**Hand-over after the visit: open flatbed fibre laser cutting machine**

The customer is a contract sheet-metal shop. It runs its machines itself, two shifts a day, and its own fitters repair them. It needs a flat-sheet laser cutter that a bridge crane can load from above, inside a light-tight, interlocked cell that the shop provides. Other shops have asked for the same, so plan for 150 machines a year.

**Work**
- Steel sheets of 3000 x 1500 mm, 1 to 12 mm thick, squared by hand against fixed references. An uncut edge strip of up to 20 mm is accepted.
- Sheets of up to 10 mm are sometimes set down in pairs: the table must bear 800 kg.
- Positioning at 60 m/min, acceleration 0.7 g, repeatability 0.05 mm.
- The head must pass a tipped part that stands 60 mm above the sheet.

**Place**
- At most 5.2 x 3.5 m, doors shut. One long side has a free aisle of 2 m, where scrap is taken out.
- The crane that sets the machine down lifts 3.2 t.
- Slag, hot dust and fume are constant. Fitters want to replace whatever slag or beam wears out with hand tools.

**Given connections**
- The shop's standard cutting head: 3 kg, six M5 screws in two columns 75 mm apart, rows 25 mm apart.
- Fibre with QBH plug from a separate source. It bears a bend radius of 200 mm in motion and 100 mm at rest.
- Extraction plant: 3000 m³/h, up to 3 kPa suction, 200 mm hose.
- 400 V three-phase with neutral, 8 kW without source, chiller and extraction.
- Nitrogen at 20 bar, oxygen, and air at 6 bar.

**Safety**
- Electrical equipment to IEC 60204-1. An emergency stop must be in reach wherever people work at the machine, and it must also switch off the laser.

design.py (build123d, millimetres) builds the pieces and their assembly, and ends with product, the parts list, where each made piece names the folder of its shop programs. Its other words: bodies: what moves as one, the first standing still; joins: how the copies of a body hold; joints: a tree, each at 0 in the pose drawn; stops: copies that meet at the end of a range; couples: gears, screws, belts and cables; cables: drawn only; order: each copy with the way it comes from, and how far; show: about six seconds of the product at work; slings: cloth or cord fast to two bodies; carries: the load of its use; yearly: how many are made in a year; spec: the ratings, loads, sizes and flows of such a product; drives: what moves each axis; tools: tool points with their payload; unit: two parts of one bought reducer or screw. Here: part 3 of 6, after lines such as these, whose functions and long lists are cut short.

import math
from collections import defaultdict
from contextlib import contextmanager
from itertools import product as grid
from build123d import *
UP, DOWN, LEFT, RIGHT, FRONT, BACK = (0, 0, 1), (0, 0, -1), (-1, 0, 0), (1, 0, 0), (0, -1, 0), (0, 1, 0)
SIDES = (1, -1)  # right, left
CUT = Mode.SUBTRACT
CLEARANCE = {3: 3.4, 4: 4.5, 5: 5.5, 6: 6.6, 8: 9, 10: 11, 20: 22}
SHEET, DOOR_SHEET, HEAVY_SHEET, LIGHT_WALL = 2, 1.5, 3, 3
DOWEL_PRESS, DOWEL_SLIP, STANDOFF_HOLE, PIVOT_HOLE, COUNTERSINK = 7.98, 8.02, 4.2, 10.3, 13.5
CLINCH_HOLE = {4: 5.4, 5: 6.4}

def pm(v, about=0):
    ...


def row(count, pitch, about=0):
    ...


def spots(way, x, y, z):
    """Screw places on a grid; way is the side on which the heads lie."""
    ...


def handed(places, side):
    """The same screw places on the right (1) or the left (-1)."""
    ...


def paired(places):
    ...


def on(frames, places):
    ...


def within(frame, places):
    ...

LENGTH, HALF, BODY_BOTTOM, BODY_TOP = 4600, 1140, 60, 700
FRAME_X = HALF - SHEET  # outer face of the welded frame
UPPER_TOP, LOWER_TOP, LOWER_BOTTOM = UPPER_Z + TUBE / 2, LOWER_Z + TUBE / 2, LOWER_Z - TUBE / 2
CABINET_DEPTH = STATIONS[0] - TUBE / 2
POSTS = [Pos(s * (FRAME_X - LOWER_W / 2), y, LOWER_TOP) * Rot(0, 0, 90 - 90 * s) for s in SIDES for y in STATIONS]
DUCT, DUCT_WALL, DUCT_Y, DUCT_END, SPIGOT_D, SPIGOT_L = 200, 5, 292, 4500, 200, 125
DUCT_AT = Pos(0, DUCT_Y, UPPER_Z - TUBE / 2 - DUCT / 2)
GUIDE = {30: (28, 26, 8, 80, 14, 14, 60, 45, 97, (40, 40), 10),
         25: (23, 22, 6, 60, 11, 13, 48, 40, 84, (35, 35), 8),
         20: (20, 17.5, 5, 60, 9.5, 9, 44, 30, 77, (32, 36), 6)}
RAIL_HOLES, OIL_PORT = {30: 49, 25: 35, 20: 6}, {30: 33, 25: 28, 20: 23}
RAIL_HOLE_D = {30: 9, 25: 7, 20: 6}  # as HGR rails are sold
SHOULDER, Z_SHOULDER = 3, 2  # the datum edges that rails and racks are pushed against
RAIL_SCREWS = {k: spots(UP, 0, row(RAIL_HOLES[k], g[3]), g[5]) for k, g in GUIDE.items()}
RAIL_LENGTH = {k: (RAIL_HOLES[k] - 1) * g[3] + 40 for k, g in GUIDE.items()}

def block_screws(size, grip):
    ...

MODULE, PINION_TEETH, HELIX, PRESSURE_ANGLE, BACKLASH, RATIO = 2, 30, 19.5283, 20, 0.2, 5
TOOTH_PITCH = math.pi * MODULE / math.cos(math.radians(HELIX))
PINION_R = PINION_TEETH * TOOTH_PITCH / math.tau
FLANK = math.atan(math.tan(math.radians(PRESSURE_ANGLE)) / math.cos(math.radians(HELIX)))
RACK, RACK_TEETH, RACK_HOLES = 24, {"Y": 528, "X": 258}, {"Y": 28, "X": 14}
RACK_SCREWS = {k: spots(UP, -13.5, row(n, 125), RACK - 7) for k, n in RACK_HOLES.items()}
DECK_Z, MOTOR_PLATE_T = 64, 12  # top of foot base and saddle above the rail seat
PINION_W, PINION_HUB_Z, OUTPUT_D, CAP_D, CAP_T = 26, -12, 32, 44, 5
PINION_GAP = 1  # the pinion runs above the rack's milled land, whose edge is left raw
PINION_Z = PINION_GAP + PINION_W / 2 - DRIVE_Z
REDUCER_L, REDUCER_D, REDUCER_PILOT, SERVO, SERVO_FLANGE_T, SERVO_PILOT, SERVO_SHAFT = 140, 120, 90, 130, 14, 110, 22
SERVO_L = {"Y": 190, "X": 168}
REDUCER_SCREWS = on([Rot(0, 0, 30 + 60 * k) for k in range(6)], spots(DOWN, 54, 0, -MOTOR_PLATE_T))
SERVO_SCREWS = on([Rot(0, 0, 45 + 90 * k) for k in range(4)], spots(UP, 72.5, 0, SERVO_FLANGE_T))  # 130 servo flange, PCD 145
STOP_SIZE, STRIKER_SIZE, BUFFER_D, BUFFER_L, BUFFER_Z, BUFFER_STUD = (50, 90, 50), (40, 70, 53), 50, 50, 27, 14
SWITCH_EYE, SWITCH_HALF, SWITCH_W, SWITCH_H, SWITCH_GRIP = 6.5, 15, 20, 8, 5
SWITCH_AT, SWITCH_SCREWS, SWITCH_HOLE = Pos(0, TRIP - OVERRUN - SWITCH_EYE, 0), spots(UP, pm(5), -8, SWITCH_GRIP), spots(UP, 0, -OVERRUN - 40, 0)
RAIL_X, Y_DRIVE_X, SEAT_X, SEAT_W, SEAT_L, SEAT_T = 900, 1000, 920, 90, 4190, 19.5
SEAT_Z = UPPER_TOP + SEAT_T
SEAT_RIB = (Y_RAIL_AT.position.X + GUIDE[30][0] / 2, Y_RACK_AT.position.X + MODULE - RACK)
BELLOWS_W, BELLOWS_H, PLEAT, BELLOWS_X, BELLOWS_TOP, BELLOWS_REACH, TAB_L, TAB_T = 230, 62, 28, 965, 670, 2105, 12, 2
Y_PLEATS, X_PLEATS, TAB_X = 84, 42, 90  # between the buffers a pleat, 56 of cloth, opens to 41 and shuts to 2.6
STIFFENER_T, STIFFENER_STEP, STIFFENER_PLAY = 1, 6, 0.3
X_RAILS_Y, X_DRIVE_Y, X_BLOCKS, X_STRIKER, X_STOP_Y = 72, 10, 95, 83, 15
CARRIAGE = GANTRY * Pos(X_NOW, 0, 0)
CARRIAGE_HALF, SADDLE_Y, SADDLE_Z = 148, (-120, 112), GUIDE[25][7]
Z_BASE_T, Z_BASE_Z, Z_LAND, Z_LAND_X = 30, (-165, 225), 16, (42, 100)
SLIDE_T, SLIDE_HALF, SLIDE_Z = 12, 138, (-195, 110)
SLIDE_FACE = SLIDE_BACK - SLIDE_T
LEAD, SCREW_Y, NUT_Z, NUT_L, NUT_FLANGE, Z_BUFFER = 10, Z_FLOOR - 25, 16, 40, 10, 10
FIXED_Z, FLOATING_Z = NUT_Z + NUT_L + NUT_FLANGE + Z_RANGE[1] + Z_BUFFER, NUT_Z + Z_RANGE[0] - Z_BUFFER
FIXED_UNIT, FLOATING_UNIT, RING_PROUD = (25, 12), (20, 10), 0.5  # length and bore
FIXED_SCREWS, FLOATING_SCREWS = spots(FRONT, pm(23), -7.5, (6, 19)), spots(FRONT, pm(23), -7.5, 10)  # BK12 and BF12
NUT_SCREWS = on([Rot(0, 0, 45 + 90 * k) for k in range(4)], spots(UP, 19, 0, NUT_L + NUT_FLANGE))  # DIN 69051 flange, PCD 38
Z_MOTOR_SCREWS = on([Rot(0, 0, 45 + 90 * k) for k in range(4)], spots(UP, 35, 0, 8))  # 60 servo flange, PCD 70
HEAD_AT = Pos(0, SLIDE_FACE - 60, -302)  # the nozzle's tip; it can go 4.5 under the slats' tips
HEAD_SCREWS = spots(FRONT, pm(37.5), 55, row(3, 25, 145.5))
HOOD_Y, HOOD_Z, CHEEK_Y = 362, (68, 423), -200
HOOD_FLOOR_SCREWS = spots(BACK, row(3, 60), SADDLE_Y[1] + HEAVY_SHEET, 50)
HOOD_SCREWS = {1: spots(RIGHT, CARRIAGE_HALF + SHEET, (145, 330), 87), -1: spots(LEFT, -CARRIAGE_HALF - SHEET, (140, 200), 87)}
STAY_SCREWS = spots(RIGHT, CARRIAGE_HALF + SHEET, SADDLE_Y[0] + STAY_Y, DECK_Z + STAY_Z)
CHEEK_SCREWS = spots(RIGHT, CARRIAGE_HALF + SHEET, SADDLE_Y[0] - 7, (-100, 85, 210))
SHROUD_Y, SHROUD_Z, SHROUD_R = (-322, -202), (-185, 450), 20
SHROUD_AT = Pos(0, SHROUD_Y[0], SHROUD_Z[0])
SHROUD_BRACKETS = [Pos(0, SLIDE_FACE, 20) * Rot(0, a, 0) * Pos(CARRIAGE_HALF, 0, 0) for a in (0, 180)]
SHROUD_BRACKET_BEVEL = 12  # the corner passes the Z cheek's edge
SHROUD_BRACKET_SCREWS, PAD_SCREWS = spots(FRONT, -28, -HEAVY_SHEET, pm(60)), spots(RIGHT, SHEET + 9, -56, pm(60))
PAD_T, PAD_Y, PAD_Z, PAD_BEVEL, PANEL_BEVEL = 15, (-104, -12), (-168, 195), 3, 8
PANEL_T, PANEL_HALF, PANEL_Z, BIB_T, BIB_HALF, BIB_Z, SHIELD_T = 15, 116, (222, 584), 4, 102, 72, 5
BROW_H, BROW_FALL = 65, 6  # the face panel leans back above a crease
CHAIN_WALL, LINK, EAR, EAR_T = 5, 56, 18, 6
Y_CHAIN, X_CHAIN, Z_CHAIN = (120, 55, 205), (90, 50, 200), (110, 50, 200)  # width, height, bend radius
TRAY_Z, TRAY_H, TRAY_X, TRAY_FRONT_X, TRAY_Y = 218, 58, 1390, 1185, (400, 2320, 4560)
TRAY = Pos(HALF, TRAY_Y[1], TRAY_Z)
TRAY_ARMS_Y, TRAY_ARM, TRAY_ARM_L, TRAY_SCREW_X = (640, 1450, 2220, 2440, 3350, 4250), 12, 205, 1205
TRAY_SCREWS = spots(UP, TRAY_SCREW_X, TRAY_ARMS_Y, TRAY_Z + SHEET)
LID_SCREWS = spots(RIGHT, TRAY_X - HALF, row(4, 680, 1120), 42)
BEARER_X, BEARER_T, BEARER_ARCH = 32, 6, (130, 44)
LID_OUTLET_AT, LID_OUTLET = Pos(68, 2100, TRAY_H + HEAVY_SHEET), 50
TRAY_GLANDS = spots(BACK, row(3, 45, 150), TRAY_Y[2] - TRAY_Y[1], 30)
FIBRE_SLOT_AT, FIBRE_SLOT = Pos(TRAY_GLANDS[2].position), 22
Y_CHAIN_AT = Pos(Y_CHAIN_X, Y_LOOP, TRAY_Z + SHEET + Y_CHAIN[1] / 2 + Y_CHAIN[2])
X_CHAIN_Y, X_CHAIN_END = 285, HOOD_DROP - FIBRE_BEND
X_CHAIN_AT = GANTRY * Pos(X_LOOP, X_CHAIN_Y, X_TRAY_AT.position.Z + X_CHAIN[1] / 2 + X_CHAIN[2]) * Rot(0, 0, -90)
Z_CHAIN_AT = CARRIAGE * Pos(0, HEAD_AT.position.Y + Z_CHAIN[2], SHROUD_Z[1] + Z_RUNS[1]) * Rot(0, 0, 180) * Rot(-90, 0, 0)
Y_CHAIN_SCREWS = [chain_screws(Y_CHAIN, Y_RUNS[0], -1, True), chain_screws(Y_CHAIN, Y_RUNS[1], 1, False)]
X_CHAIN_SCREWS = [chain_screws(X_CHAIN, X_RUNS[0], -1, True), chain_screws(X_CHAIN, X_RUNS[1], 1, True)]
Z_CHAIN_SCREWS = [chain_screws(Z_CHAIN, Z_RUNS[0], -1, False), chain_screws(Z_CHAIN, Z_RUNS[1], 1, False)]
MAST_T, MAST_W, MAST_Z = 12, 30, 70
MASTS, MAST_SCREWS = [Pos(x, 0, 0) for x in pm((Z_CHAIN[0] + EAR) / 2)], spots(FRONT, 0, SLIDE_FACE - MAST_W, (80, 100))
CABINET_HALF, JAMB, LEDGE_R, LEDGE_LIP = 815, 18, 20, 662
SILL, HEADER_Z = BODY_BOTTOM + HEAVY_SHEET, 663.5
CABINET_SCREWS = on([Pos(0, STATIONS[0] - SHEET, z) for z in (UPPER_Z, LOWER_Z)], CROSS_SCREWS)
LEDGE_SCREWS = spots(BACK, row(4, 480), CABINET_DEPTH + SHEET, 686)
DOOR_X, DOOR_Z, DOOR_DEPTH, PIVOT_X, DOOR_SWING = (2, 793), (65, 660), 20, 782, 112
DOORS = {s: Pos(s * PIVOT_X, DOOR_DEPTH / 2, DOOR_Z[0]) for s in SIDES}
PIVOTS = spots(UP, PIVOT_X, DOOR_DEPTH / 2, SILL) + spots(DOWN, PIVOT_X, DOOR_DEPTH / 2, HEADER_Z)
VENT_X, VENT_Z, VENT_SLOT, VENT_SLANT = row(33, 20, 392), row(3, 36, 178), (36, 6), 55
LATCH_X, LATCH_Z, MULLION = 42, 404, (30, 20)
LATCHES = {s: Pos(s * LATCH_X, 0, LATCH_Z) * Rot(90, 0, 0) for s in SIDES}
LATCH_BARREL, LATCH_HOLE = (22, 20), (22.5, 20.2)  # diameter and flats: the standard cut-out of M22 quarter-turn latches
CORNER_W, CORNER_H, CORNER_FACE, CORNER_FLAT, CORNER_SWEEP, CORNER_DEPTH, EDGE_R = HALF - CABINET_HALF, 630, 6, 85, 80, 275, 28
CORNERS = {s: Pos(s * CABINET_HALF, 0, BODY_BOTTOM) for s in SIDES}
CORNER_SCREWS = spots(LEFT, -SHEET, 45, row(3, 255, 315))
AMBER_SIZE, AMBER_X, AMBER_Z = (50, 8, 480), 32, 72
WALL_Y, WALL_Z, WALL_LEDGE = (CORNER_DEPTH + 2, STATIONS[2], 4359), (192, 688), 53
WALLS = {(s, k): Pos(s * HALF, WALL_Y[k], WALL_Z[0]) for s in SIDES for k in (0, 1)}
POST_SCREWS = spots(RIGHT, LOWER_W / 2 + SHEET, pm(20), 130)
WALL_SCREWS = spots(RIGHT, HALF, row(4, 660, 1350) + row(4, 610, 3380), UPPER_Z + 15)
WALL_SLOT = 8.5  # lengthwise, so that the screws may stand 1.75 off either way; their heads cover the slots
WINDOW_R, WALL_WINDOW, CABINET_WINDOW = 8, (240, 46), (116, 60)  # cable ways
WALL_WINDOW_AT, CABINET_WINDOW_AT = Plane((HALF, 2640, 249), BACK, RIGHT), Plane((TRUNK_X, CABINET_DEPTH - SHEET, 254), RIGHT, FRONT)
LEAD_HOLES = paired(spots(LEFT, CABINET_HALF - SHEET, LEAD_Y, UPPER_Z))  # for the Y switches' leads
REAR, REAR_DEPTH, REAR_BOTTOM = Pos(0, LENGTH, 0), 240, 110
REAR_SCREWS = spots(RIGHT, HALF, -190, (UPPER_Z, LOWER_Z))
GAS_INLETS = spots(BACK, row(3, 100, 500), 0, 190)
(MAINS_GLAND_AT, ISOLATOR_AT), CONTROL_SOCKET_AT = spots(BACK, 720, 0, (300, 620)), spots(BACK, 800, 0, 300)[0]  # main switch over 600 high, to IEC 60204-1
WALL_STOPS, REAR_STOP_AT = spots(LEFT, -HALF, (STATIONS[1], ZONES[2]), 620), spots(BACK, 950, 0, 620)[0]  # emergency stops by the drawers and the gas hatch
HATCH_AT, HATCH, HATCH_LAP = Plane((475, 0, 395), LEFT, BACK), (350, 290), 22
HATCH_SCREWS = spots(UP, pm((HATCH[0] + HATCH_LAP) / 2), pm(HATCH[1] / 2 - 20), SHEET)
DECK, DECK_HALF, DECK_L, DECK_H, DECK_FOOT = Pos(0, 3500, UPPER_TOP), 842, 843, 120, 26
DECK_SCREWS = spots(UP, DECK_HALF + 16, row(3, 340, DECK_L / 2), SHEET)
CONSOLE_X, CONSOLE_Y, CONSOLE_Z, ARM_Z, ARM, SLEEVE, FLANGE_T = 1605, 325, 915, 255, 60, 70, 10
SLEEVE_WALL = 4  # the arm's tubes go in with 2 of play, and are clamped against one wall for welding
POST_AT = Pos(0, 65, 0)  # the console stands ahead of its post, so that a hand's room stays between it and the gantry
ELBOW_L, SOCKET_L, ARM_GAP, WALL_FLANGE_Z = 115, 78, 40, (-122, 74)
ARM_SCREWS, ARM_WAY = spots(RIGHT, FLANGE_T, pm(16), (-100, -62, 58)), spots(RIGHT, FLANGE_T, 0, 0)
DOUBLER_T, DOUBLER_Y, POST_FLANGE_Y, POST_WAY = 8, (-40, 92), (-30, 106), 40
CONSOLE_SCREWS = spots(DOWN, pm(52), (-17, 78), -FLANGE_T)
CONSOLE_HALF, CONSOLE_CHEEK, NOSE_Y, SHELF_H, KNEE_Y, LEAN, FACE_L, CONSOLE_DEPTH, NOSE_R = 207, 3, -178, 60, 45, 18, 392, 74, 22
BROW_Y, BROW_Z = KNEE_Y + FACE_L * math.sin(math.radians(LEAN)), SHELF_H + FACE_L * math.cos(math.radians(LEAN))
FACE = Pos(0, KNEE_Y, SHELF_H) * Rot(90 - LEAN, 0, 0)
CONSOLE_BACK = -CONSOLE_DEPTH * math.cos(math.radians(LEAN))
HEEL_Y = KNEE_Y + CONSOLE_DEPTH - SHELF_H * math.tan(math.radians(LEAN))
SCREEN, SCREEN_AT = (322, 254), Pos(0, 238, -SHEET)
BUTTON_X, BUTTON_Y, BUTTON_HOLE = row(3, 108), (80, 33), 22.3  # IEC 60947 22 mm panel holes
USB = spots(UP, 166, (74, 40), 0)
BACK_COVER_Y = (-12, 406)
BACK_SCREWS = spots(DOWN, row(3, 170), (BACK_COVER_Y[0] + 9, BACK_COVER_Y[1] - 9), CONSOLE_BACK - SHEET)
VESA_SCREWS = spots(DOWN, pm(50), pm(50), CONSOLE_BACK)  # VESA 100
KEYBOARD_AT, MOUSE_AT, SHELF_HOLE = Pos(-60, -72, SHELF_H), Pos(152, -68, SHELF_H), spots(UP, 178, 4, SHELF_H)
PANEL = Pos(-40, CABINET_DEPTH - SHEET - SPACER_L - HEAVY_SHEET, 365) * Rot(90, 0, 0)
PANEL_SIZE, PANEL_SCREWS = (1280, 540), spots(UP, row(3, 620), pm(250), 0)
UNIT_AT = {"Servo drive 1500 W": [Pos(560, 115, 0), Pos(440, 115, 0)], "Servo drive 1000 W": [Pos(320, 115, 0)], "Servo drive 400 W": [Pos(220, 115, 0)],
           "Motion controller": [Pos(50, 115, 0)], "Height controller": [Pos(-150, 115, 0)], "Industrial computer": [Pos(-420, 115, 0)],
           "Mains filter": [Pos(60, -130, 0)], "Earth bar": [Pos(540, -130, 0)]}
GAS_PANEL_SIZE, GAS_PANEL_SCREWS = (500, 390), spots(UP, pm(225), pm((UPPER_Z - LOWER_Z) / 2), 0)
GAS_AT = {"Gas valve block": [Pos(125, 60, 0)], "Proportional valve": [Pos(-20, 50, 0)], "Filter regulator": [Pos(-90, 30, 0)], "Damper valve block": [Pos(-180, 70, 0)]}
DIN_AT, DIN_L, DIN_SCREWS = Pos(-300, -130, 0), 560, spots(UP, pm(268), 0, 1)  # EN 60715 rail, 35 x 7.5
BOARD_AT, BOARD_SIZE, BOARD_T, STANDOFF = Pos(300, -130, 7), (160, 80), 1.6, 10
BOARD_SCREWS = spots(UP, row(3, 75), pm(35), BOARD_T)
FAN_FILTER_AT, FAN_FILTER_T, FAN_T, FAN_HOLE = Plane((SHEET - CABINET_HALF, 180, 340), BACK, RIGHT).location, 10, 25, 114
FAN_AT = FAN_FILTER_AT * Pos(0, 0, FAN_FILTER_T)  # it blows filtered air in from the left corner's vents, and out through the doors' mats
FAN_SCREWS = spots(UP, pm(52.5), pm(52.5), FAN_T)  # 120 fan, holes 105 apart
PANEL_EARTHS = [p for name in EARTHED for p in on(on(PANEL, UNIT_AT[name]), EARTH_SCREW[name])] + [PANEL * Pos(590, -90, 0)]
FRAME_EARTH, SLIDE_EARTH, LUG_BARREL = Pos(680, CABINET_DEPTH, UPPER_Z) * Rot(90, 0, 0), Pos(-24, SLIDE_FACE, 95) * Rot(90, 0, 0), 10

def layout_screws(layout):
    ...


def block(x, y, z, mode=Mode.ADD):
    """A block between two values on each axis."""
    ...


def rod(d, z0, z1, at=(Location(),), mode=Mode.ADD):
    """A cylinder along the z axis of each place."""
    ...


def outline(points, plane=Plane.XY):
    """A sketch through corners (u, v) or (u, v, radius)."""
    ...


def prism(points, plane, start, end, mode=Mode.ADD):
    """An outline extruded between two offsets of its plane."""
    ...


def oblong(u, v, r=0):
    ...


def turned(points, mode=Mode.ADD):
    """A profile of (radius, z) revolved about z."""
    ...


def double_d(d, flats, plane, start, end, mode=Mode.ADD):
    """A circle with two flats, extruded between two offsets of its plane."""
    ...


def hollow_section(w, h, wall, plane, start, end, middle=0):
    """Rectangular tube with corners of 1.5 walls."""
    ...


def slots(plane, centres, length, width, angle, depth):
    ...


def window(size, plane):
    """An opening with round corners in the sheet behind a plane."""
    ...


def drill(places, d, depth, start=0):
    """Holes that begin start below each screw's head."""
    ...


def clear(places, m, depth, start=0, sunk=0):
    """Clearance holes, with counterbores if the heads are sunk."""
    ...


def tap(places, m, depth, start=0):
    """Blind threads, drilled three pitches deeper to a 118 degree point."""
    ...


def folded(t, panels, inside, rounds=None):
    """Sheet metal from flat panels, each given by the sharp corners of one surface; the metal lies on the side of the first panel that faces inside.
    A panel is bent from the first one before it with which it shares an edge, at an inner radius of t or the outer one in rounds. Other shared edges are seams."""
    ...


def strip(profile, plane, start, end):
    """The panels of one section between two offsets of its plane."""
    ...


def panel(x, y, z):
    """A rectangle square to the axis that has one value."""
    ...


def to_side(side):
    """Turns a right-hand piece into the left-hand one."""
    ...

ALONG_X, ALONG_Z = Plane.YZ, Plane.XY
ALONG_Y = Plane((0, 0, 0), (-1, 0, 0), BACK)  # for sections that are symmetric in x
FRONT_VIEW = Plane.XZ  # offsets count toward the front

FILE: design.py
def make_hood_floor():
    """Open at the left rear, where the X chain rolls through."""
    x, y, z, notch = CARRIAGE_HALF, SADDLE_Y[1], HOOD_Z[0] + HEAVY_SHEET, X_CHAIN_Y - X_CHAIN[0] / 2 - 22
    with BuildPart() as piece:
        folded(HEAVY_SHEET, [[(3 - x, y, z), (x - 3, y, z), (x - 3, HOOD_Y - 4, z), (-20, HOOD_Y - 4, z), (-20, notch, z), (3 - x, notch, z)],
                             panel(pm(85), y, (SADDLE_Z, z)), panel(x - 3, (y + 10, HOOD_Y - 4), (z, z + 28)), panel(3 - x, (y + 10, notch), (z, z + 28))], DOWN)
        clear(HOOD_FLOOR_SCREWS, 6, HEAVY_SHEET)
        drill(HOOD_SCREWS[1] + HOOD_SCREWS[-1], CLINCH_HOLE[5], HEAVY_SHEET, SHEET)
    return piece.part


def chain_window(y, z):
    prism(oblong(pm(Z_CHAIN[0] / 2 - CHAIN_WALL), pm(Z_CHAIN[1] / 2 - CHAIN_WALL, y), 3), ALONG_Z, z - SHEET, z, CUT)


def make_hood_top():
    with BuildPart() as piece:
        folded(SHEET, strip([(CHEEK_Y, HOOD_Z[1]), (HOOD_Y, HOOD_Z[1]), (HOOD_Y, HOOD_Z[0])], ALONG_X, *pm(CARRIAGE_HALF)), DOWN)
        chain_window(HEAD_AT.position.Y + 2 * Z_CHAIN[2], HOOD_Z[1])
        drill(within(CARRIAGE, on(Z_CHAIN_AT, Z_CHAIN_SCREWS[0])), CLINCH_HOLE[5], SHEET, EAR_T)
        drill(within(CARRIAGE, on(X_CHAIN_AT, X_CHAIN_SCREWS[1])), CLINCH_HOLE[5], SHEET, EAR_T)
    return piece.part


def make_hood_side_right():
    with BuildPart() as piece:
        prism([(SADDLE_Y[0] + 1, HOOD_Z[0]), (HOOD_Y, HOOD_Z[0]), (HOOD_Y, HOOD_Z[1], 2 * SHEET), (SADDLE_Y[0] + 1, HOOD_Z[1])], ALONG_X, CARRIAGE_HALF, CARRIAGE_HALF + SHEET)
        clear(HOOD_SCREWS[1] + STAY_SCREWS, 5, SHEET)
    return piece.part


def make_hood_side_left():
    """Ends before the X chain"""
    with BuildPart() as piece:
        block((-CARRIAGE_HALF - SHEET, -CARRIAGE_HALF), (SADDLE_Y[0] + 1, X_CHAIN_Y - X_CHAIN[0] / 2 - 8), HOOD_Z)
        clear(HOOD_SCREWS[-1] + handed(STAY_SCREWS, -1), 5, SHEET)
    return piece.part


def make_z_cheek():
    with BuildPart() as piece:
        prism(oblong((CHEEK_Y, SADDLE_Y[0]), (Z_BASE_Z[0], HOOD_Z[1]), 2), ALONG_X, *pm(SHEET / 2))
        clear(on(Pos(-CARRIAGE_HALF - SHEET / 2, 0, 0), CHEEK_SCREWS), 4, SHEET)
    return piece.part


def make_shroud_bracket():
    with BuildPart() as piece:
        folded(HEAVY_SHEET, strip([(-44, 0), (-SHROUD_BRACKET_BEVEL, 0), (0, -SHROUD_BRACKET_BEVEL), (0, -75)], ALONG_Z, *pm(80)), FRONT)
        clear(SHROUD_BRACKET_SCREWS, 5, HEAVY_SHEET)
        drill(PAD_SCREWS, CLINCH_HOLE[5], HEAVY_SHEET, SHEET + 9)
    return piece.part


def make_chain_mast():
    """Carries the shroud's top and the Z chain's end on the slide, so that the shroud comes off without them"""
    back, top, tip = SHROUD_Y[1] - 6, SHROUD_Z[1] - SHEET, HEAD_AT.position.Y - 18
    knee = SLIDE_Z[1] + 10
    neck = knee + SLIDE_FACE - back
    with BuildPart() as piece:
        prism([(SLIDE_FACE, MAST_Z), (SLIDE_FACE, knee), (back, neck, 12), (back, top), (tip, top), (tip, top - 24), (back - MAST_W, top - 56, 12),
               (back - MAST_W, neck), (SLIDE_FACE - MAST_W, knee, 12), (SLIDE_FACE - MAST_W, MAST_Z)], ALONG_X, *pm(MAST_T / 2))
        clear(MAST_SCREWS, 5, MAST_W)
        tap(spots(UP, 0, HEAD_AT.position.Y, top), 5, 14)
    return piece.part


def make_head_shroud():
    x, depth = CARRIAGE_HALF + SHEET, SHROUD_Y[1] - SHROUD_Y[0]
    with BuildPart() as piece:
        folded(SHEET, strip([(-x, depth), (-x, 0), (x, 0), (x, depth)], ALONG_Z, 0, SHROUD_Z[1] - SHROUD_Z[0] - SHEET - 0.5), RIGHT, {1: SHROUD_R, 2: SHROUD_R})
        clear(within(SHROUD_AT, on(SHROUD_BRACKETS, PAD_SCREWS)), 5, SHEET, 9)
    return piece.part


def make_shroud_top():
    """Its lip closes the back when the head is raised."""
    x, depth = CARRIAGE_HALF + SHEET, SHROUD_Y[1] - SHROUD_Y[0]
    with BuildPart() as piece:
        folded(SHEET, [panel(pm(x), (0, depth), 0), panel(pm(x - 3), depth, (-110, 0))], DOWN)
        fillet(piece.edges().filter_by(Axis.Z).group_by(Axis.Y)[0], SHROUD_R)
        chain_window(HEAD_AT.position.Y - SHROUD_Y[0], 0)
        clear(within(CARRIAGE * Pos(0, SHROUD_Y[0], SHROUD_Z[1]), on(Z_CHAIN_AT, Z_CHAIN_SCREWS[1])), 5, SHEET, EAR_T)
    return piece.part


def shroud_pad(side):
    with BuildPart() as piece:
        prism(oblong(PAD_Y, PAD_Z, 12), ALONG_X, SHEET, SHEET + PAD_T)
        chamfer(piece.faces().sort_by(Axis.X)[-1].edges(), PAD_BEVEL)
        clear(PAD_SCREWS, 5, 9, sunk=6)
        to_side(side)
    return piece.part


def make_shroud_pad_right():
    return shroud_pad(1)


def make_shroud_pad_left():
    return shroud_pad(-1)


def make_face_panel():
    with BuildPart() as piece:
        prism([(-PANEL_HALF, PANEL_Z[0], 16), (PANEL_HALF, PANEL_Z[0], 16), (PANEL_HALF, PANEL_Z[1], 36), (-PANEL_HALF, PANEL_Z[1], 36)], FRONT_VIEW, 0, PANEL_T)
        chamfer(piece.faces().sort_by(Axis.Y)[0].edges(), PANEL_BEVEL)
        prism([(-PANEL_T, PANEL_Z[1] - BROW_H), (BROW_FALL - PANEL_T, PANEL_Z[1]), (-PANEL_T, PANEL_Z[1])], ALONG_X, *pm(PANEL_HALF), CUT)
    return piece.part


def make_face_bib():
    with BuildPart() as piece:
        prism([(-BIB_HALF, BIB_Z, 24), (BIB_HALF, BIB_Z, 24), (BIB_HALF + 6, PANEL_Z[0] - 0.5), (-BIB_HALF - 6, PANEL_Z[0] - 0.5)], FRONT_VIEW, 0, BIB_T)
    return piece.part


def make_face_shield():
    top = PANEL_Z[0] - 1
    with BuildPart() as piece:
        prism([(-BIB_HALF - 4, top), (-BIB_HALF - 2, top - 38, 20), (0, top - 104, 70), (BIB_HALF + 2, top - 38, 20), (BIB_HALF + 4, top)], FRONT_VIEW, BIB_T, BIB_T + SHIELD_T)
    return piece.part


# ================================================================ cabinet and doors
def make_cabinet():
    x, y, z = CABINET_HALF, CABINET_DEPTH, (BODY_BOTTOM, BODY_TOP - SHEET)
    with BuildPart() as piece:
        folded(SHEET, [panel(pm(x), y, (z[0], z[1] - 2.5)), *(panel(s * x, (0, y), z) for s in SIDES), *(panel((s * x, s * (x - JAMB)), 0, (z[0], LEDGE_LIP - 1)) for s in SIDES)], FRONT)
        fillet(piece.edges().filter_by(Axis.X).group_by(Axis.Z)[-1].group_by(Axis.Y)[0], LEDGE_R - 4)
        clear(CABINET_SCREWS, 8, SHEET)
        drill(LEDGE_SCREWS, CLINCH_HOLE[4], SHEET, SHEET)
        clear(paired(on(CORNERS[1], CORNER_SCREWS)), 5, SHEET)
        window(CABINET_WINDOW, CABINET_WINDOW_AT)
        drill(LEAD_HOLES, 22, SHEET)
        drill([FRAME_EARTH], 32, SHEET, -SHEET)
        drill([FAN_FILTER_AT], FAN_HOLE, SHEET)
        drill(on(FAN_AT, FAN_SCREWS), CLINCH_HOLE[4], SHEET, FAN_T + FAN_FILTER_T)
    return piece.part


def make_cabinet_floor():
    x, y, jamb = CABINET_HALF - SHEET, CABINET_DEPTH - SHEET, CABINET_HALF - JAMB - 0.5
    with BuildPart() as piece:
        prism([(-x, SHEET, 3), (-jamb, SHEET), (-jamb, 0), (jamb, 0), (jamb, SHEET), (x, SHEET, 3), (x, y, 3), (-x, y, 3)], ALONG_Z, BODY_BOTTOM, SILL)
        drill(paired(PIVOTS[:1]), CLINCH_HOLE[5], HEAVY_SHEET)
    return piece.part


def make_door_header():
    with BuildPart() as piece:
        folded(HEAVY_SHEET, strip([(2.5, 0), (55, 0), (55, BODY_TOP - SHEET - HEADER_Z)], ALONG_X, *pm(CABINET_HALF - SHEET)), UP)
        drill(on(Pos(0, 0, -HEADER_Z), paired(PIVOTS[1:])), CLINCH_HOLE[5], HEAVY_SHEET)
    return piece.part


def make_mullion():
    with BuildPart() as piece:
        hollow_section(*MULLION, 2, ALONG_Z, 0, HEADER_Z - SILL)
    return piece.part


def make_front_ledge():
    back = CABINET_DEPTH + SHEET
    with BuildPart() as piece:
        folded(SHEET, strip([(0, LEDGE_LIP - BODY_TOP), (0, 0), (back, 0), (back, -24)], ALONG_X, *pm(CABINET_HALF)), BACK, {1: LEDGE_R})
        clear(on(Pos(0, 0, -BODY_TOP), LEDGE_SCREWS), 4, SHEET)
    return piece.part


def door(side):
    """A pan about its pivot, with a band of slanted vent slots."""
    x, y, z = (DOOR_X[0] - PIVOT_X, DOOR_X[1] - PIVOT_X), pm(DOOR_DEPTH / 2), (0, DOOR_Z[1] - DOOR_Z[0])
    with BuildPart() as piece:
        folded(DOOR_SHEET, [panel(x, y[0], z), *(panel(v, y, z) for v in x), *(panel(x, y, v) for v in z)], BACK)
        slots(FRONT_VIEW.offset(DOOR_DEPTH / 2), [(u - PIVOT_X, v - DOOR_Z[0]) for u in VENT_X for v in VENT_Z], *VENT_SLOT, side * VENT_SLANT, DOOR_SHEET)
        rod(PIVOT_HOLE, *z, mode=CUT)
        double_d(*LATCH_HOLE, Plane(DOORS[1].inverse() * LATCHES[1]), -DOOR_SHEET, 0, CUT)
        to_side(side)
    return piece.part


def make_door_right():
    return door(1)


def make_door_left():
    return door(-1)


def make_latch_cam():
    with BuildPart() as piece:
        prism(oblong((-38, 10), pm(10), 5), ALONG_Z, -HEAVY_SHEET, 0)
        block(pm(4.1), pm(4.1), (-HEAVY_SHEET, 0), CUT)  # 8 mm square drive
    return piece.part


def make_electrical_panel():
    with BuildPart() as piece:
        prism(oblong(pm(PANEL_SIZE[0] / 2), pm(PANEL_SIZE[1] / 2), 5), ALONG_Z, -HEAVY_SHEET, 0)
        clear(PANEL_SCREWS, 5, HEAVY_SHEET)
        drill(layout_screws(UNIT_AT), CLINCH_HOLE[4], HEAVY_SHEET, 2)
        drill(on(DIN_AT, DIN_SCREWS), CLINCH_HOLE[4], HEAVY_SHEET, 1)
        drill(within(PANEL, PANEL_EARTHS[-1:]), CLINCH_HOLE[5], HEAVY_SHEET)
        drill(on(BOARD_AT, BOARD_SCREWS), STANDOFF_HOLE, HEAVY_SHEET, BOARD_T + STANDOFF - HEAVY_SHEET)
    return piece.part


def make_gas_panel():
    with BuildPart() as piece:
        prism(oblong(pm(GAS_PANEL_SIZE[0] / 2), pm(GAS_PANEL_SIZE[1] / 2), 5), ALONG_Z, -HEAVY_SHEET, 0)
        prism(oblong((-270, -130), (-122, -50), 8), ALONG_Z, -HEAVY_SHEET, 0, CUT)  # way to the trunking
        clear(GAS_PANEL_SCREWS, 8, HEAVY_SHEET)
        drill(layout_screws(GAS_AT), CLINCH_HOLE[4], HEAVY_SHEET, 2)
    return piece.part


def make_interface_board():
    """Eight opto-coupled switch inputs and eight outputs for brake, beacon and valves"""
    with BuildPart() as piece:
        block(pm(BOARD_SIZE[0] / 2), pm(BOARD_SIZE[1] / 2), (0, BOARD_T))
        drill(BOARD_SCREWS, 3.2, BOARD_T)
    return piece.part


# ================================================================ body covers
def corner_front(side):
    """Flat beside the door, then swept back, with eight slanted vent slots low down."""
    knee = CORNER_W - EDGE_R - 4
    sweep = Plane((CORNER_FLAT, CORNER_FACE, 0), (knee - CORNER_FLAT, CORNER_SWEEP - CORNER_FACE, 0), (CORNER_SWEEP - CORNER_FACE, CORNER_FLAT - knee, 0))
    with BuildPart() as piece:
        folded(SHEET, strip([(0, 70), (0, CORNER_FACE), (CORNER_FLAT, CORNER_FACE), (knee, CORNER_SWEEP), (CORNER_W, CORNER_SWEEP)], ALONG_Z, 0, CORNER_H), RIGHT)
        fillet(piece.edges().filter_by(Axis.Y).group_by(Axis.X)[-1], EDGE_R)
        slots(sweep, [(122, z) for z in row(8, 20, 118)], 72, 8, -8, SHEET + 1)
        drill(CORNER_SCREWS, CLINCH_HOLE[5], SHEET, SHEET)
        to_side(side)
    return piece.part


def make_corner_front_right():
    return corner_front(1)


def make_corner_front_left():
    return corner_front(-1)


def corner_wrap(side):
    """Top, side and tucked-in foot of the corner, with round edges."""
    w, h, near, y = CORNER_W, CORNER_H, CORNER_FACE + SHEET + 0.2, (CORNER_SWEEP + SHEET, CORNER_DEPTH)
    top = [(SHEET + 0.2, y[1]), (SHEET + 0.2, near + 2), (SHEET + 2.2, near), (CORNER_FLAT - 0.5, near), (w - EDGE_R - 5, y[0]), (w, y[0]), (w, y[1])]
    with BuildPart() as piece:
        folded(SHEET, [panel(w, y, (0, h)), [(*p, h) for p in top], panel((w - EDGE_R - 12, w), y, 0)], LEFT, {1: EDGE_R, 2: EDGE_R})
        to_side(side)
    return piece.part


def make_corner_wrap_right():
    return corner_wrap(1)


def make_corner_wrap_left():
    return corner_wrap(-1)


def make_amber_strip():
    w, t, h = AMBER_SIZE
    with BuildPart() as piece:
        prism([(-w / 2, 0), (w / 2, 0, 14), (w / 2, h - 30, 14), (0, h, 8), (-w / 2, h)], FRONT_VIEW, *pm(t / 2))
    return piece.part

def side_wall(side, half):
    """Each wall is in two lengths for the press brake"""
    here, length, h = WALLS[1, half], WALL_Y[half + 1] - WALL_Y[half] - 0.5, WALL_Z[1] - WALL_Z[0]
    y0, screws = WALL_Y[half], [p.position for p in within(here, WALL_SCREWS + on(POSTS[:5], POST_SCREWS))]
    with BuildPart() as piece:
        folded(SHEET, strip([(0, 0), (0, h), (-WALL_LEDGE, h), (-WALL_LEDGE, h - 18)], FRONT_VIEW, -length, 0), LEFT, {1: EDGE_R})
        slots(ALONG_X, [(p.Y, p.Z) for p in screws if 0 < p.Y < length], WALL_SLOT, CLEARANCE[5], 0, SHEET)
        if side > 0:
            for y in TRAY_ARMS_Y[3 * half:3 * half + 3]:
                block((-SHEET, 0), pm(TRAY_ARM / 2 + 6, y - y0), (0, TRAY_Z + 5 - WALL_Z[0]), CUT)
            if half:
                window(WALL_WINDOW, Plane(here.inverse() * WALL_WINDOW_AT.location))
            else:
                block((-SHEET, 0), (0, CONSOLE_Y - y0 + SLEEVE / 2 + 9), (0, ARM_Z + WALL_FLANGE_Z[1] + 1 - WALL_Z[0]), CUT)
        else:
            drill(within(here, handed([WALL_STOPS[half]], -1)), BUTTON_HOLE, SHEET)
        to_side(side)
    return piece.part


def make_side_wall_right_front():
    return side_wall(1, 0)


def make_side_wall_right_rear():
    return side_wall(1, 1)


def make_side_wall_left_front():
    return side_wall(-1, 0)


def make_side_wall_left_rear():
    return side_wall(-1, 1)


def make_rear_cover():
    with BuildPart() as piece:
        folded(SHEET, strip([(0, REAR_BOTTOM), (0, BODY_TOP), (-REAR_DEPTH, BODY_TOP)], ALONG_X, *pm(FRAME_X)), FRONT)
        drill(spots(BACK, 0, 0, DUCT_AT.position.Z), SPIGOT_D + 6, SHEET)
        drill(GAS_INLETS + [MAINS_GLAND_AT, ISOLATOR_AT, CONTROL_SOCKET_AT, REAR_STOP_AT], BUTTON_HOLE, SHEET)
        window(HATCH, HATCH_AT)
        drill(on(HATCH_AT.location, HATCH_SCREWS), CLINCH_HOLE[5], SHEET, SHEET)
    return piece.part


def make_gas_hatch():
    """Opens on the regulator and the valves"""
    with BuildPart() as piece:
        prism(oblong(pm(HATCH[0] / 2 + HATCH_LAP), pm(HATCH[1] / 2 + HATCH_LAP), WINDOW_R), ALONG_Z, 0, SHEET)
        clear(HATCH_SCREWS, 5, SHEET)
    return piece.part


def make_rear_lip():
    with BuildPart() as piece:
        block(pm(FRAME_X), (-REAR_DEPTH, SHEET - REAR_DEPTH), (BODY_TOP - 50, BODY_TOP - SHEET))
    return piece.part


def make_rear_cover_end():
    with BuildPart() as piece:
        prism([(-REAR_DEPTH, REAR_BOTTOM, 4), (0, REAR_BOTTOM), (0, BODY_TOP, 2 * SHEET), (-REAR_DEPTH, BODY_TOP)], ALONG_X, *pm(SHEET / 2))
        clear(on(Pos(SHEET / 2 - HALF, 0, 0), REAR_SCREWS), 5, SHEET)
    return piece.part


def make_rear_deck():
    x, y = DECK_HALF, (0, DECK_L)
    with BuildPart() as piece:
        folded(SHEET, [panel(pm(x), y, DECK_H), *(panel(s * x, y, (SHEET, DECK_H)) for s in SIDES), *(panel(pm(x), v, (DECK_H - 40, DECK_H)) for v in y),
                       *(panel((s * x, s * (x + DECK_FOOT)), (10, DECK_L - 20), SHEET) for s in SIDES)], DOWN)
        clear(paired(DECK_SCREWS), 5, SHEET)
    return piece.part


def make_chain_tray_front():
    x = (TRAY_FRONT_X - HALF, TRAY_X - HALF)
    with BuildPart() as piece:
        folded(SHEET, strip([(x[0], TRAY_H), (x[0], 0), (x[1], 0), (x[1], TRAY_H)], FRONT_VIEW, 0.5, TRAY_Y[1] - TRAY_Y[0]), RIGHT)
        clear(within(TRAY, TRAY_SCREWS[:3]), 5, SHEET)
        drill(within(TRAY, on(Y_CHAIN_AT, Y_CHAIN_SCREWS[0])), CLINCH_HOLE[5], SHEET, EAR_T)
    return piece.part


def make_chain_tray_rear():
    x, y, z = (1, TRAY_X - HALF), (0, TRAY_Y[2] - TRAY_Y[1]), (0, TRAY_H)
    with BuildPart() as piece:
        folded(SHEET, [panel(x, y, 0), panel(x[1], y, z)], UP)
        clear(within(TRAY, TRAY_SCREWS[3:]), 5, SHEET)
        clear(LID_SCREWS, 4, SHEET)
    return piece.part


def make_tray_end():
    x, end, z = FIBRE_SLOT_AT.position
    with BuildPart() as piece:
        prism([(1, SHEET), (TRAY_X - HALF - SHEET, SHEET, SHEET), (TRAY_X - HALF - SHEET, TRAY_H, 2 * SHEET), (1, TRAY_H)], FRONT_VIEW, -end, SHEET - end)
        drill(TRAY_GLANDS[:2], BUTTON_HOLE, SHEET)
        slots(FRONT_VIEW.offset(-end), [(x, TRAY_H)], 2 * (TRAY_H - z) + FIBRE_SLOT, FIBRE_SLOT, 90, SHEET)  # the fibre is laid in with its plug on
    return piece.part


def make_tray_bearer():
    """Carries the lid's inner edge, and bridges the cables that come through the wall"""
    end, (near, far), arch = TRAY_Y[2] - TRAY_Y[1] - 10, pm(BEARER_ARCH[0] / 2, WALL_WINDOW_AT.origin.Y - TRAY_Y[1]), SHEET + BEARER_ARCH[1]
    with BuildPart() as piece:
        prism([(0, SHEET), (near, SHEET), (near, arch, 5), (far, arch, 5), (far, SHEET), (end, SHEET), (end, TRAY_H), (0, TRAY_H)], ALONG_X, *pm(BEARER_T / 2, BEARER_X))
    return piece.part


def make_tray_lid():
    """Bears a foot."""
    x, top = TRAY_X - HALF - SHEET, TRAY_H + HEAVY_SHEET
    with BuildPart() as piece:
        folded(HEAVY_SHEET, [panel((1, x), (0, TRAY_Y[2] - TRAY_Y[1]), top), panel(x, (0, TRAY_Y[2] - TRAY_Y[1] - 6), (2 * SHEET, top))], DOWN)
        drill(LID_SCREWS, CLINCH_HOLE[4], HEAVY_SHEET, SHEET)
        drill([LID_OUTLET_AT], LID_OUTLET, HEAVY_SHEET)
    return piece.part


# ================================================================ console
def make_wall_flange():
    with BuildPart() as piece:
        prism(oblong(pm(SLEEVE / 2 + 8), WALL_FLANGE_Z, 8), ALONG_X, 0, FLANGE_T)
        clear(ARM_SCREWS, 8, FLANGE_T)
        drill(ARM_WAY, 30, FLANGE_T)  # cable way
    return piece.part


def make_arm_socket():
    with BuildPart() as piece:
        hollow_section(SLEEVE, SLEEVE, SLEEVE_WALL, ALONG_Z, 0, SOCKET_L)
    return piece.part


def make_elbow_half():
    with BuildPart() as piece:
        hollow_section(SLEEVE, SLEEVE, SLEEVE_WALL, ALONG_Z, -SLEEVE, ELBOW_L)
        split(bisect_by=Plane((0, 0, 0), z_dir=(1, 0, 1)))
    return piece.part


def make_console_arm():
    with BuildPart() as piece:
        hollow_section(ARM, ARM, LIGHT_WALL, ALONG_X, FRAME_X + FLANGE_T + 5 - CONSOLE_X, -ARM_GAP)
    return piece.part


def make_console_post():
    with BuildPart() as piece:
        hollow_section(ARM, ARM, LIGHT_WALL, ALONG_Z, ARM_GAP, CONSOLE_Z - FLANGE_T - ARM_Z)
    return piece.part


def make_post_flange():
    with BuildPart() as piece:
        prism(oblong(pm(65), POST_FLANGE_Y, 10), ALONG_Z, -FLANGE_T, 0)
        clear(CONSOLE_SCREWS, 6, FLANGE_T)
        drill([POST_AT], POST_WAY, FLANGE_T)
    return piece.part


def up_the_back(length):
    return HEEL_Y + length * math.sin(math.radians(LEAN)), length * math.cos(math.radians(LEAN))


def make_console_face():
    """Round nose, keyboard shelf, leaning face and top."""
    profile = [(NOSE_Y, SHELF_H / 2 + 0.2), (NOSE_Y, SHELF_H), (KNEE_Y, SHELF_H), (BROW_Y, BROW_Z), (BROW_Y + CONSOLE_DEPTH, BROW_Z), up_the_back(BROW_Z / math.cos(math.radians(LEAN)) - 28)]
    with BuildPart() as piece:
        folded(SHEET, strip(profile, ALONG_X, *pm(CONSOLE_HALF)), BACK, {1: NOSE_R})
        prism(oblong(pm(SCREEN[0] / 2), pm(SCREEN[1] / 2), 3), Plane(FACE * SCREEN_AT), -1, SHEET + 1, CUT)
        drill(on(FACE, spots(UP, BUTTON_X, BUTTON_Y, 0) + USB), BUTTON_HOLE, SHEET + 2, -1)
        drill(SHELF_HOLE, 22, SHEET)
        drill(on(FACE, BACK_SCREWS[1::2]), CLINCH_HOLE[4], SHEET + 2, SHEET - 1)
    return piece.part


def make_console_base():
    with BuildPart() as piece:
        folded(SHEET, strip([(NOSE_Y, SHELF_H / 2), (NOSE_Y, 0), (HEEL_Y, 0), up_the_back(48)], ALONG_X, *pm(CONSOLE_HALF)), BACK, {1: NOSE_R})
        clear(CONSOLE_SCREWS, 6, SHEET, FLANGE_T)
        rod(POST_WAY, 0, SHEET, [POST_AT], CUT)
        drill(on(FACE, BACK_SCREWS[0::2]), CLINCH_HOLE[4], SHEET + 2, SHEET - 1)
    return piece.part


def make_console_doubler():
    """Takes the load from both cheeks to the post"""
    with BuildPart() as piece:
        block(pm(CONSOLE_HALF), DOUBLER_Y, (SHEET, SHEET + DOUBLER_T))
        drill(CONSOLE_SCREWS, 6, DOUBLER_T, FLANGE_T + SHEET)
        rod(POST_WAY, SHEET, SHEET + DOUBLER_T, [POST_AT], CUT)
    return piece.part


def make_console_cheek():
    with BuildPart() as piece:
        prism([(NOSE_Y, 0, NOSE_R), (HEEL_Y, 0, 4), (BROW_Y + CONSOLE_DEPTH, BROW_Z, 4), (BROW_Y, BROW_Z, 4), (KNEE_Y, SHELF_H, 2), (NOSE_Y, SHELF_H, NOSE_R)], ALONG_X, *pm(CONSOLE_CHEEK / 2))
    return piece.part


def make_console_back():
    with BuildPart() as piece:
        prism(oblong(pm(CONSOLE_HALF), BACK_COVER_Y, 4), ALONG_Z, CONSOLE_BACK - SHEET, CONSOLE_BACK)
        clear(BACK_SCREWS + on(SCREEN_AT, VESA_SCREWS), 4, SHEET)
        slots(ALONG_Z.offset(CONSOLE_BACK), [(x, 60) for x in row(12, 22)], 50, 6, 90, SHEET)  # vents
    return piece.part


# ================================================================ bought motion parts, to catalogue sizes
def rail_section(size, play=0):
    w, h = GUIDE[size][0] / 2 + play, GUIDE[size][1]
    half = [(w, 0), (w, 0.3 * h), (w - 3, 0.42 * h), (w - 3, 0.58 * h), (w, 0.7 * h), (w, h - 1.5), (w - 1.5, h + play)]
    return half + [(-x, z) for x, z in half[::-1]]


def rail(size):
    _, h, _, _, bore, floor, *_ = GUIDE[size]
    with BuildPart() as piece:
        prism(rail_section(size), ALONG_Y, *pm(RAIL_LENGTH[size] / 2))
        drill(RAIL_SCREWS[size], RAIL_HOLE_D[size], floor)
        rod(bore, 0, h, RAIL_SCREWS[size], CUT)
    return piece.part


def guide_block(size):
    _, _, m, _, _, _, w, h, length, _, depth = GUIDE[size]
    with BuildPart() as piece:
        block(pm(w / 2), pm(length / 2 - 12), (5, h))
        block(pm(w / 2 - 1), pm(length / 2), (5, h - 2))  # end caps with wipers
        prism(rail_section(size, 0.03), ALONG_Y, *pm(length), CUT)
        drill(block_screws(size, 0), m, depth)
        drill(spots(FRONT, 0, -length / 2, OIL_PORT[size]) + spots(BACK, 0, length / 2, OIL_PORT[size]), 4, 6)  # oil ports; the unused one is plugged
    return piece.part


def make_y_rail():
    return rail(30)


def make_x_rail():
    return rail(25)


def make_z_rail():
    return rail(20)


def make_y_block():
    return guide_block(30)


def make_x_block():
    return guide_block(25)


def make_z_block():
    return guide_block(20)


def rack(axis):
    """Helical rack along y: the pitch line at x = 0, a gap in the middle."""
    lean, slope, gap = RACK * math.tan(math.radians(HELIX)), math.tan(FLANK), TOOTH_PITCH / 4
    end, root = (RACK_TEETH[axis] / 2 + 0.5) * TOOTH_PITCH, 1.25 * MODULE
    teeth = [p for y in row(RACK_TEETH[axis] + 1, TOOTH_PITCH) for p in
             ((MODULE, y - gap - MODULE * slope), (-root, y - gap + root * slope), (-root, y + gap - root * slope), (MODULE, y + gap + MODULE * slope))]
    with BuildPart() as piece:
        section = outline([(x, y + lean / 2) for x, y in [(MODULE - RACK, -end), (MODULE, -end), *teeth, (MODULE, end), (MODULE - RACK, end)]])
        extrude(section, math.hypot(lean, RACK), dir=Vector(0, -lean, RACK).normalized(), clean=False)
        clear(RACK_SCREWS[axis], 6, RACK, sunk=8)
    return piece.part


def make_y_rack():
    return rack("Y")


def make_x_rack():
    return rack("X")


def make_pinion():
    base, twist = PINION_R * math.cos(FLANK), PINION_W * math.tan(math.radians(HELIX)) / PINION_R
    involute = lambda r: math.tan(math.acos(min(base / r, 1))) - math.acos(min(base / r, 1))
    half = lambda r: (TOOTH_PITCH / 2 - BACKLASH) / 2 / PINION_R + involute(PINION_R) - involute(r)
    radii = [PINION_R + k * MODULE for k in (-1.25, -0.6, 0.1, 1)]
    lag = twist * (RACK / 2 - PINION_GAP) / PINION_W
    flanks = [(r, k * math.tau / PINION_TEETH - lag + s * half(r)) for k in range(PINION_TEETH) for s in (-1, 1) for r in radii[::-s]]
    low = PINION_Z - PINION_W / 2
    with BuildPart() as piece:
        section = outline([(r * math.cos(a), r * math.sin(a)) for r, a in flanks], ALONG_Z.offset(low))
        add(Solid.extrude_linear_with_rotation(section.face(), (0, 0, low), (0, 0, PINION_W), math.degrees(twist)))
        rod(50, low + PINION_W, PINION_HUB_Z)
        rod(OUTPUT_D, low, PINION_HUB_Z, mode=CUT)
        block((0, OUTPUT_D / 2 + 3.3), pm(5), (low, PINION_HUB_Z), CUT)  # DIN 6885 keyway, 10 wide
    return piece.part


def make_reducer_case():
    with BuildPart() as piece:
        turned([(0, -8), (REDUCER_PILOT / 2 - 0.6, -8), (REDUCER_PILOT / 2 - 0.02, -7.4), (REDUCER_PILOT / 2 - 0.02, 0), (REDUCER_D / 2, 0), (REDUCER_D / 2, 112), (0, 112)])
        prism(oblong(pm(SERVO / 2), pm(SERVO / 2), 10), ALONG_Z, 112, REDUCER_L)
        turned([(0, -8), (20.05, -8), (20.05, 9.95), (41, 9.95), (41, 68.05), (20.05, 68.05), (20.05, 74.95), (24, 74.95), (24, 85.05), (20.05, 85.05), (20.05, 133), (SERVO_PILOT / 2, 133), (SERVO_PILOT / 2, REDUCER_L), (0, REDUCER_L)], CUT)
        drill(REDUCER_SCREWS, 6, 16, MOTOR_PLATE_T)
        drill(on(Pos(0, 0, REDUCER_L), SERVO_SCREWS), 8, 20, SERVO_FLANGE_T)
    return piece.part


def make_reducer_output():
    """Planet carrier and keyed shaft."""
    end = PINION_Z - PINION_W / 2 + 2
    with BuildPart() as piece:
        turned([(0, end), (OUTPUT_D / 2 - 1, end), (OUTPUT_D / 2 - 0.01, end + 1), (OUTPUT_D / 2 - 0.01, PINION_HUB_Z), (20, PINION_HUB_Z), (20, 10), (40, 10), (40, 68), (0, 68)])
        block((0, OUTPUT_D / 2 + 3), pm(4.99), (end + 5, PINION_HUB_Z - 8))
        rod(8, end, end + 22, mode=CUT)
    return piece.part


def make_reducer_input():
    """Sun shaft with a keyed socket for the motor."""
    with BuildPart() as piece:
        turned([(0, 68.5), (20, 68.5), (20, 75), (23.5, 75), (23.5, 85), (20, 85), (20, 130), (SERVO_SHAFT / 2, 130), (SERVO_SHAFT / 2, 85), (0, 85)])
        block((0, SERVO_SHAFT / 2 + 3.2), pm(4), (85, 130), CUT)
    return piece.part


def servo_stator(axis):
    """130 frame with encoder cap, power socket and encoder socket."""
    length, a, c = SERVO_L[axis], SERVO / 2, 42
    with BuildPart() as piece:
        prism(oblong(pm(a), pm(a), 10), ALONG_Z, 0, SERVO_FLANGE_T)
        prism([p for u, v in ((1, 1), (-1, 1), (-1, -1), (1, -1)) for p in [(u * a, v * c * 0.8), (u * c, v * c), (u * c * 0.8, v * a)][::u * v]], ALONG_Z, SERVO_FLANGE_T, length - 38)
        turned([(0, length - 38), (48, length - 38), (48, length, 6), (0, length)])
        rod(SERVO_PILOT - 0.04, -5, 0)
        rod(28, 0, 30, spots(BACK, 0, a - 5, length - 60))
        rod(20, 0, 30, spots(BACK, 0, 42, length - 20))
        turned([(0, -5), (12.55, -5), (12.55, 19.95), (36, 19.95), (36, length - 59.95), (0, length - 59.95)], CUT)
        clear(SERVO_SCREWS, 8, SERVO_FLANGE_T)
    return piece.part


def servo_rotor(axis):
    r = SERVO_SHAFT / 2 - 0.01
    with BuildPart() as piece:
        turned([(0, -55), (r - 1, -55), (r, -54), (r, -6), (12.5, -6), (12.5, 20), (35, 20), (35, SERVO_L[axis] - 60), (0, SERVO_L[axis] - 60)])
        block((0, SERVO_SHAFT / 2 + 3), pm(3.99), (-50, -14))  # DIN 6885 key, 8 wide
    return piece.part


def make_y_motor():
    return servo_stator("Y")


def make_y_rotor():
    return servo_rotor("Y")


def make_x_motor():
    return servo_stator("X")


def make_x_rotor():
    return servo_rotor("X")


def make_z_motor():
    """60 frame with holding brake and encoder."""
    with BuildPart() as piece:
        prism(oblong(pm(30), pm(30), 4), ALONG_Z, 0, 8)
        prism([p for u, v in ((1, 1), (-1, 1), (-1, -1), (1, -1)) for p in [(u * 30, v * 16), (u * 19, v * 19), (u * 16, v * 30)][::u * v]], ALONG_Z, 8, 125)
        rod(52, 125, 150)
        rod(49.96, -3, 0)
        block((25, 44), pm(11), (88, 108))
        block((22, 40), pm(8), (130, 146))
        turned([(0, -3), (7.05, -3), (7.05, 11.95), (15, 11.95), (15, 85.05), (0, 85.05)], CUT)
        clear(Z_MOTOR_SCREWS, 5, 8)
    return piece.part


def make_z_rotor():
    with BuildPart() as piece:
        turned([(0, -30), (6.5, -30), (7, -29.5), (7, 12), (14, 12), (14, 85), (0, 85)])
    return piece.part


def make_coupling():
    """Clamp coupling, bores 10 and 14."""
    with BuildPart() as piece:
        turned([(5, 0), (15, 0), (15, 12), (13, 12), (13, 22), (15, 22), (15, 34), (7, 34), (7, 20), (4, 20), (4, 12), (5, 12)])
        block((0, 16), pm(0.5), (0, 11), CUT)
        block((0, 16), pm(0.5), (23, 34), CUT)
    return piece.part


def make_ball_screw():
    """16 x 10, ends machined for BK12 and BF12."""
    low = FLOATING_Z - FIXED_Z
    with BuildPart() as piece:
        turned([(0, low - 18), (4.5, low - 18), (5, low - 17.5), (5, low + RING_PROUD), (8, low + RING_PROUD), (8, -RING_PROUD), (6, -RING_PROUD), (6, 38), (5, 38), (5, 53.5), (4.5, 54), (0, 54)])
    return piece.part


def make_ball_nut():
    with BuildPart() as piece:
        rod(48, NUT_L, NUT_L + NUT_FLANGE)
        block(pm(25), pm(20), (0, NUT_L + NUT_FLANGE), Mode.INTERSECT)
        rod(27.96, 0, NUT_L)
        rod(16.06, 0, NUT_L + NUT_FLANGE, mode=CUT)
        clear(NUT_SCREWS, 5, NUT_FLANGE)
        drill(spots(RIGHT, 24, 0, NUT_L + NUT_FLANGE / 2), 4, 6)  # oil port
    return piece.part


def bearing_rings(length, bore, play=0):
    """Section of the inner rings with their balls and collars."""
    collar, balls, inset = bore / 2 + 2 + play, bore / 2 + 5 + play, 4 - play
    return [(bore / 2, -RING_PROUD), (collar, -RING_PROUD), (collar, inset), (balls, inset, 2), (balls, length - inset, 2), (collar, length - inset), (collar, length + RING_PROUD), (bore / 2, length + RING_PROUD)]


def bearing_unit(length, bore, screws):
    with BuildPart() as piece:
        prism([(-30, 25), (-30, -7.5), (-17, -7.5), (-17, -18), (17, -18), (17, -7.5), (30, -7.5), (30, 25)], ALONG_Z, 0, length)
        rod(bore + 1, 0, length, mode=CUT)
        turned(bearing_rings(length, bore, 0.02), CUT)
        clear(screws, 6, 32.5)
    return piece.part


def make_fixed_bearing_unit():
    return bearing_unit(*FIXED_UNIT, FIXED_SCREWS)


def make_fixed_bearing_rings():
    with BuildPart() as piece:
        turned(bearing_rings(*FIXED_UNIT))
    return piece.part


def make_floating_bearing_unit():
    return bearing_unit(*FLOATING_UNIT, FLOATING_SCREWS)


def make_floating_bearing_ring():
    with BuildPart() as piece:
        turned(bearing_rings(*FLOATING_UNIT))
    return piece.part


def make_bearing_nut():
    with BuildPart() as piece:
        prism(oblong(pm(9.5), pm(9.5), 3), ALONG_Z, 0, 8)
        rod(12, 0, 8, mode=CUT)
    return piece.part


def make_z_buffer():
    with BuildPart() as piece:
        turned([(8.5, 0), (13, 0), (13, Z_BUFFER), (8.5, Z_BUFFER)])
    return piece.part


def make_buffer():
    with BuildPart() as piece:
        turned([(0, -BUFFER_STUD), (5, -BUFFER_STUD), (5, 0), (BUFFER_D / 2, 0), (BUFFER_D / 2, BUFFER_L, 4), (0, BUFFER_L)])
    return piece.part


def make_limit_switch():
    with BuildPart() as piece:
        block(pm(SWITCH_W / 2), pm(SWITCH_HALF), (0, SWITCH_H))
        clear(SWITCH_SCREWS, 3, SWITCH_GRIP, sunk=SWITCH_H - SWITCH_GRIP)
    return piece.part


def make_cutting_head():
    """From the nozzle up: ceramic ring, lock ring, sensor cone, window drawer, focus unit with its motor, collimator, QBH socket."""
    with BuildPart() as piece:
        turned([(0, 14), (20, 14), (21, 16), (21, 28), (19, 28), (27, 51), (0, 51)])
        prism([(-32, 32), (-32, -24), (-24, -32), (24, -32), (32, -24), (32, 32)], ALONG_Z, 51, 204)
        prism(oblong(pm(28), pm(28), 4), ALONG_Z, 204, 256)
        turned([(0, 256), (22.5, 256), (22.5, 318), (18, 318), (18, 331), (14, 345), (0, 345)])
        block(pm(24), (-37, -30), (118, 190))
        block(pm(24), (-56, -28), (190, 256))
        rod(16, 0, 12, spots(UP, 14, -43, 256))  # focus motor's socket
        block(pm(30), (-35, -24), (90, 108))
        rod(11, 0, 6, spots(FRONT, pm(23), -35, 99))
        block(pm(30), (32, 48), (114, 177))
        prism(oblong(pm(45), (114, 177), 4), ALONG_Y, 48, 60)
        block((32, 59), pm(12), (81, 104))
        rod(15, 0, 20, spots(UP, 50, 0, 104))  # gas
        block((-46, -32), pm(11), (66, 79))
        rod(6, 0, 7, spots(UP, -40, 0, 79))  # height sensor
        block(pm(57), (15, 29), (127, 139))
        rod(12, 0, 22, spots(UP, pm(50), 22, 139))  # water
        drill(HEAD_SCREWS, 5.5, 5)
        rod(9, 0, 7, HEAD_SCREWS, CUT)
        turned([(0, 14), (5.5, 14), (5.5, 22), (3, 22), (10, 98), (0, 98)], CUT)  # gas chamber under the protective window
        turned([(0, 100), (10, 100), (13, 125), (13, 235), (4, 335), (4, 345), (0, 345)], CUT)  # the light's way
        rod(6, 83, 124, spots(UP, 50, 0, 0), CUT)
        rod(5, 0, 50, spots(RIGHT, 0, 0, 87), CUT)
    return piece.part


def make_nozzle():
    with BuildPart() as piece:
        turned([(0.75, 0), (2.5, 0), (14, 9), (14, 14), (5.5, 14), (5.5, 19), (3, 19)])
    return piece.part


def bellows(length, pleats, tab_z, shoes):
    """A pleated hood along y, its crests at z = 0, with a frame and a screw tab at each end.
    A stiffener in each pleat slides on shoes along the guideway; every sixth is drawn"""
    def section(y, inset, t=1.5):
        x, z = BELLOWS_W / 2 - inset, -inset
        return Face(Wire.make_polygon([(u, y, v) for u, v in ((-x, -BELLOWS_H), (-x, z), (x, z), (x, -BELLOWS_H), (x - t, -BELLOWS_H), (x - t, z - t), (t - x, z - t), (t - x, -BELLOWS_H))]))

    with BuildPart() as piece:
        loft([section(TAB_T + (length - 2 * TAB_T) * k / (2 * pleats), PLEAT * (k % 2)) for k in range(2 * pleats + 1)], ruled=True, clean=False)
        for y, way in ((0, 1), (length, -1)):
            x, low = BELLOWS_W / 2, min(tab_z, -PLEAT)
            prism([(-x, -BELLOWS_H), (-x, 0), (x, 0), (x, -BELLOWS_H), (x - PLEAT, -BELLOWS_H), (x - PLEAT, low), (PLEAT - x, low), (PLEAT - x, -BELLOWS_H)], ALONG_Y, y, y + way * TAB_T)
            block(pm(TAB_X + 10), (y - way * TAB_L, y), (tab_z, tab_z + TAB_T))
        crests = [TAB_T + (length - 2 * TAB_T) * k / pleats for k in range(STIFFENER_STEP, pleats, STIFFENER_STEP)]
        with BuildSketch(*[FRONT_VIEW.offset(-y) for y in crests]) as stiffeners:
            for (x0, x1), z in ((pm(BELLOWS_W / 2 - 1), -PLEAT), *shoes):
                Polygon(*oblong((x0, x1), (z + STIFFENER_PLAY, -1)), align=None)
        extrude(stiffeners.sketch, STIFFENER_T / 2, both=True, clean=False)
        clear(bellows_screws(length, tab_z), 4, TAB_T)
    return piece.part


def bellows_screws(length, tab_z):
    return spots(UP, pm(TAB_X), (-TAB_L / 2, length + TAB_L / 2), tab_z + TAB_T)


# The Y shoes run on the seat's rib, between rail and rack, and on the upper tube; the X shoes run on both rails
Y_SHOES = ((pm(12, SEAT_X + sum(SEAT_RIB) / 2 - BELLOWS_X), SEAT_Z + SHOULDER - BELLOWS_TOP), (pm(12, 98), UPPER_TOP - BELLOWS_TOP))
X_SHOES = tuple((pm(10, y), GUIDE[25][1] - DECK_Z - TAB_T) for y in pm(X_RAILS_Y))
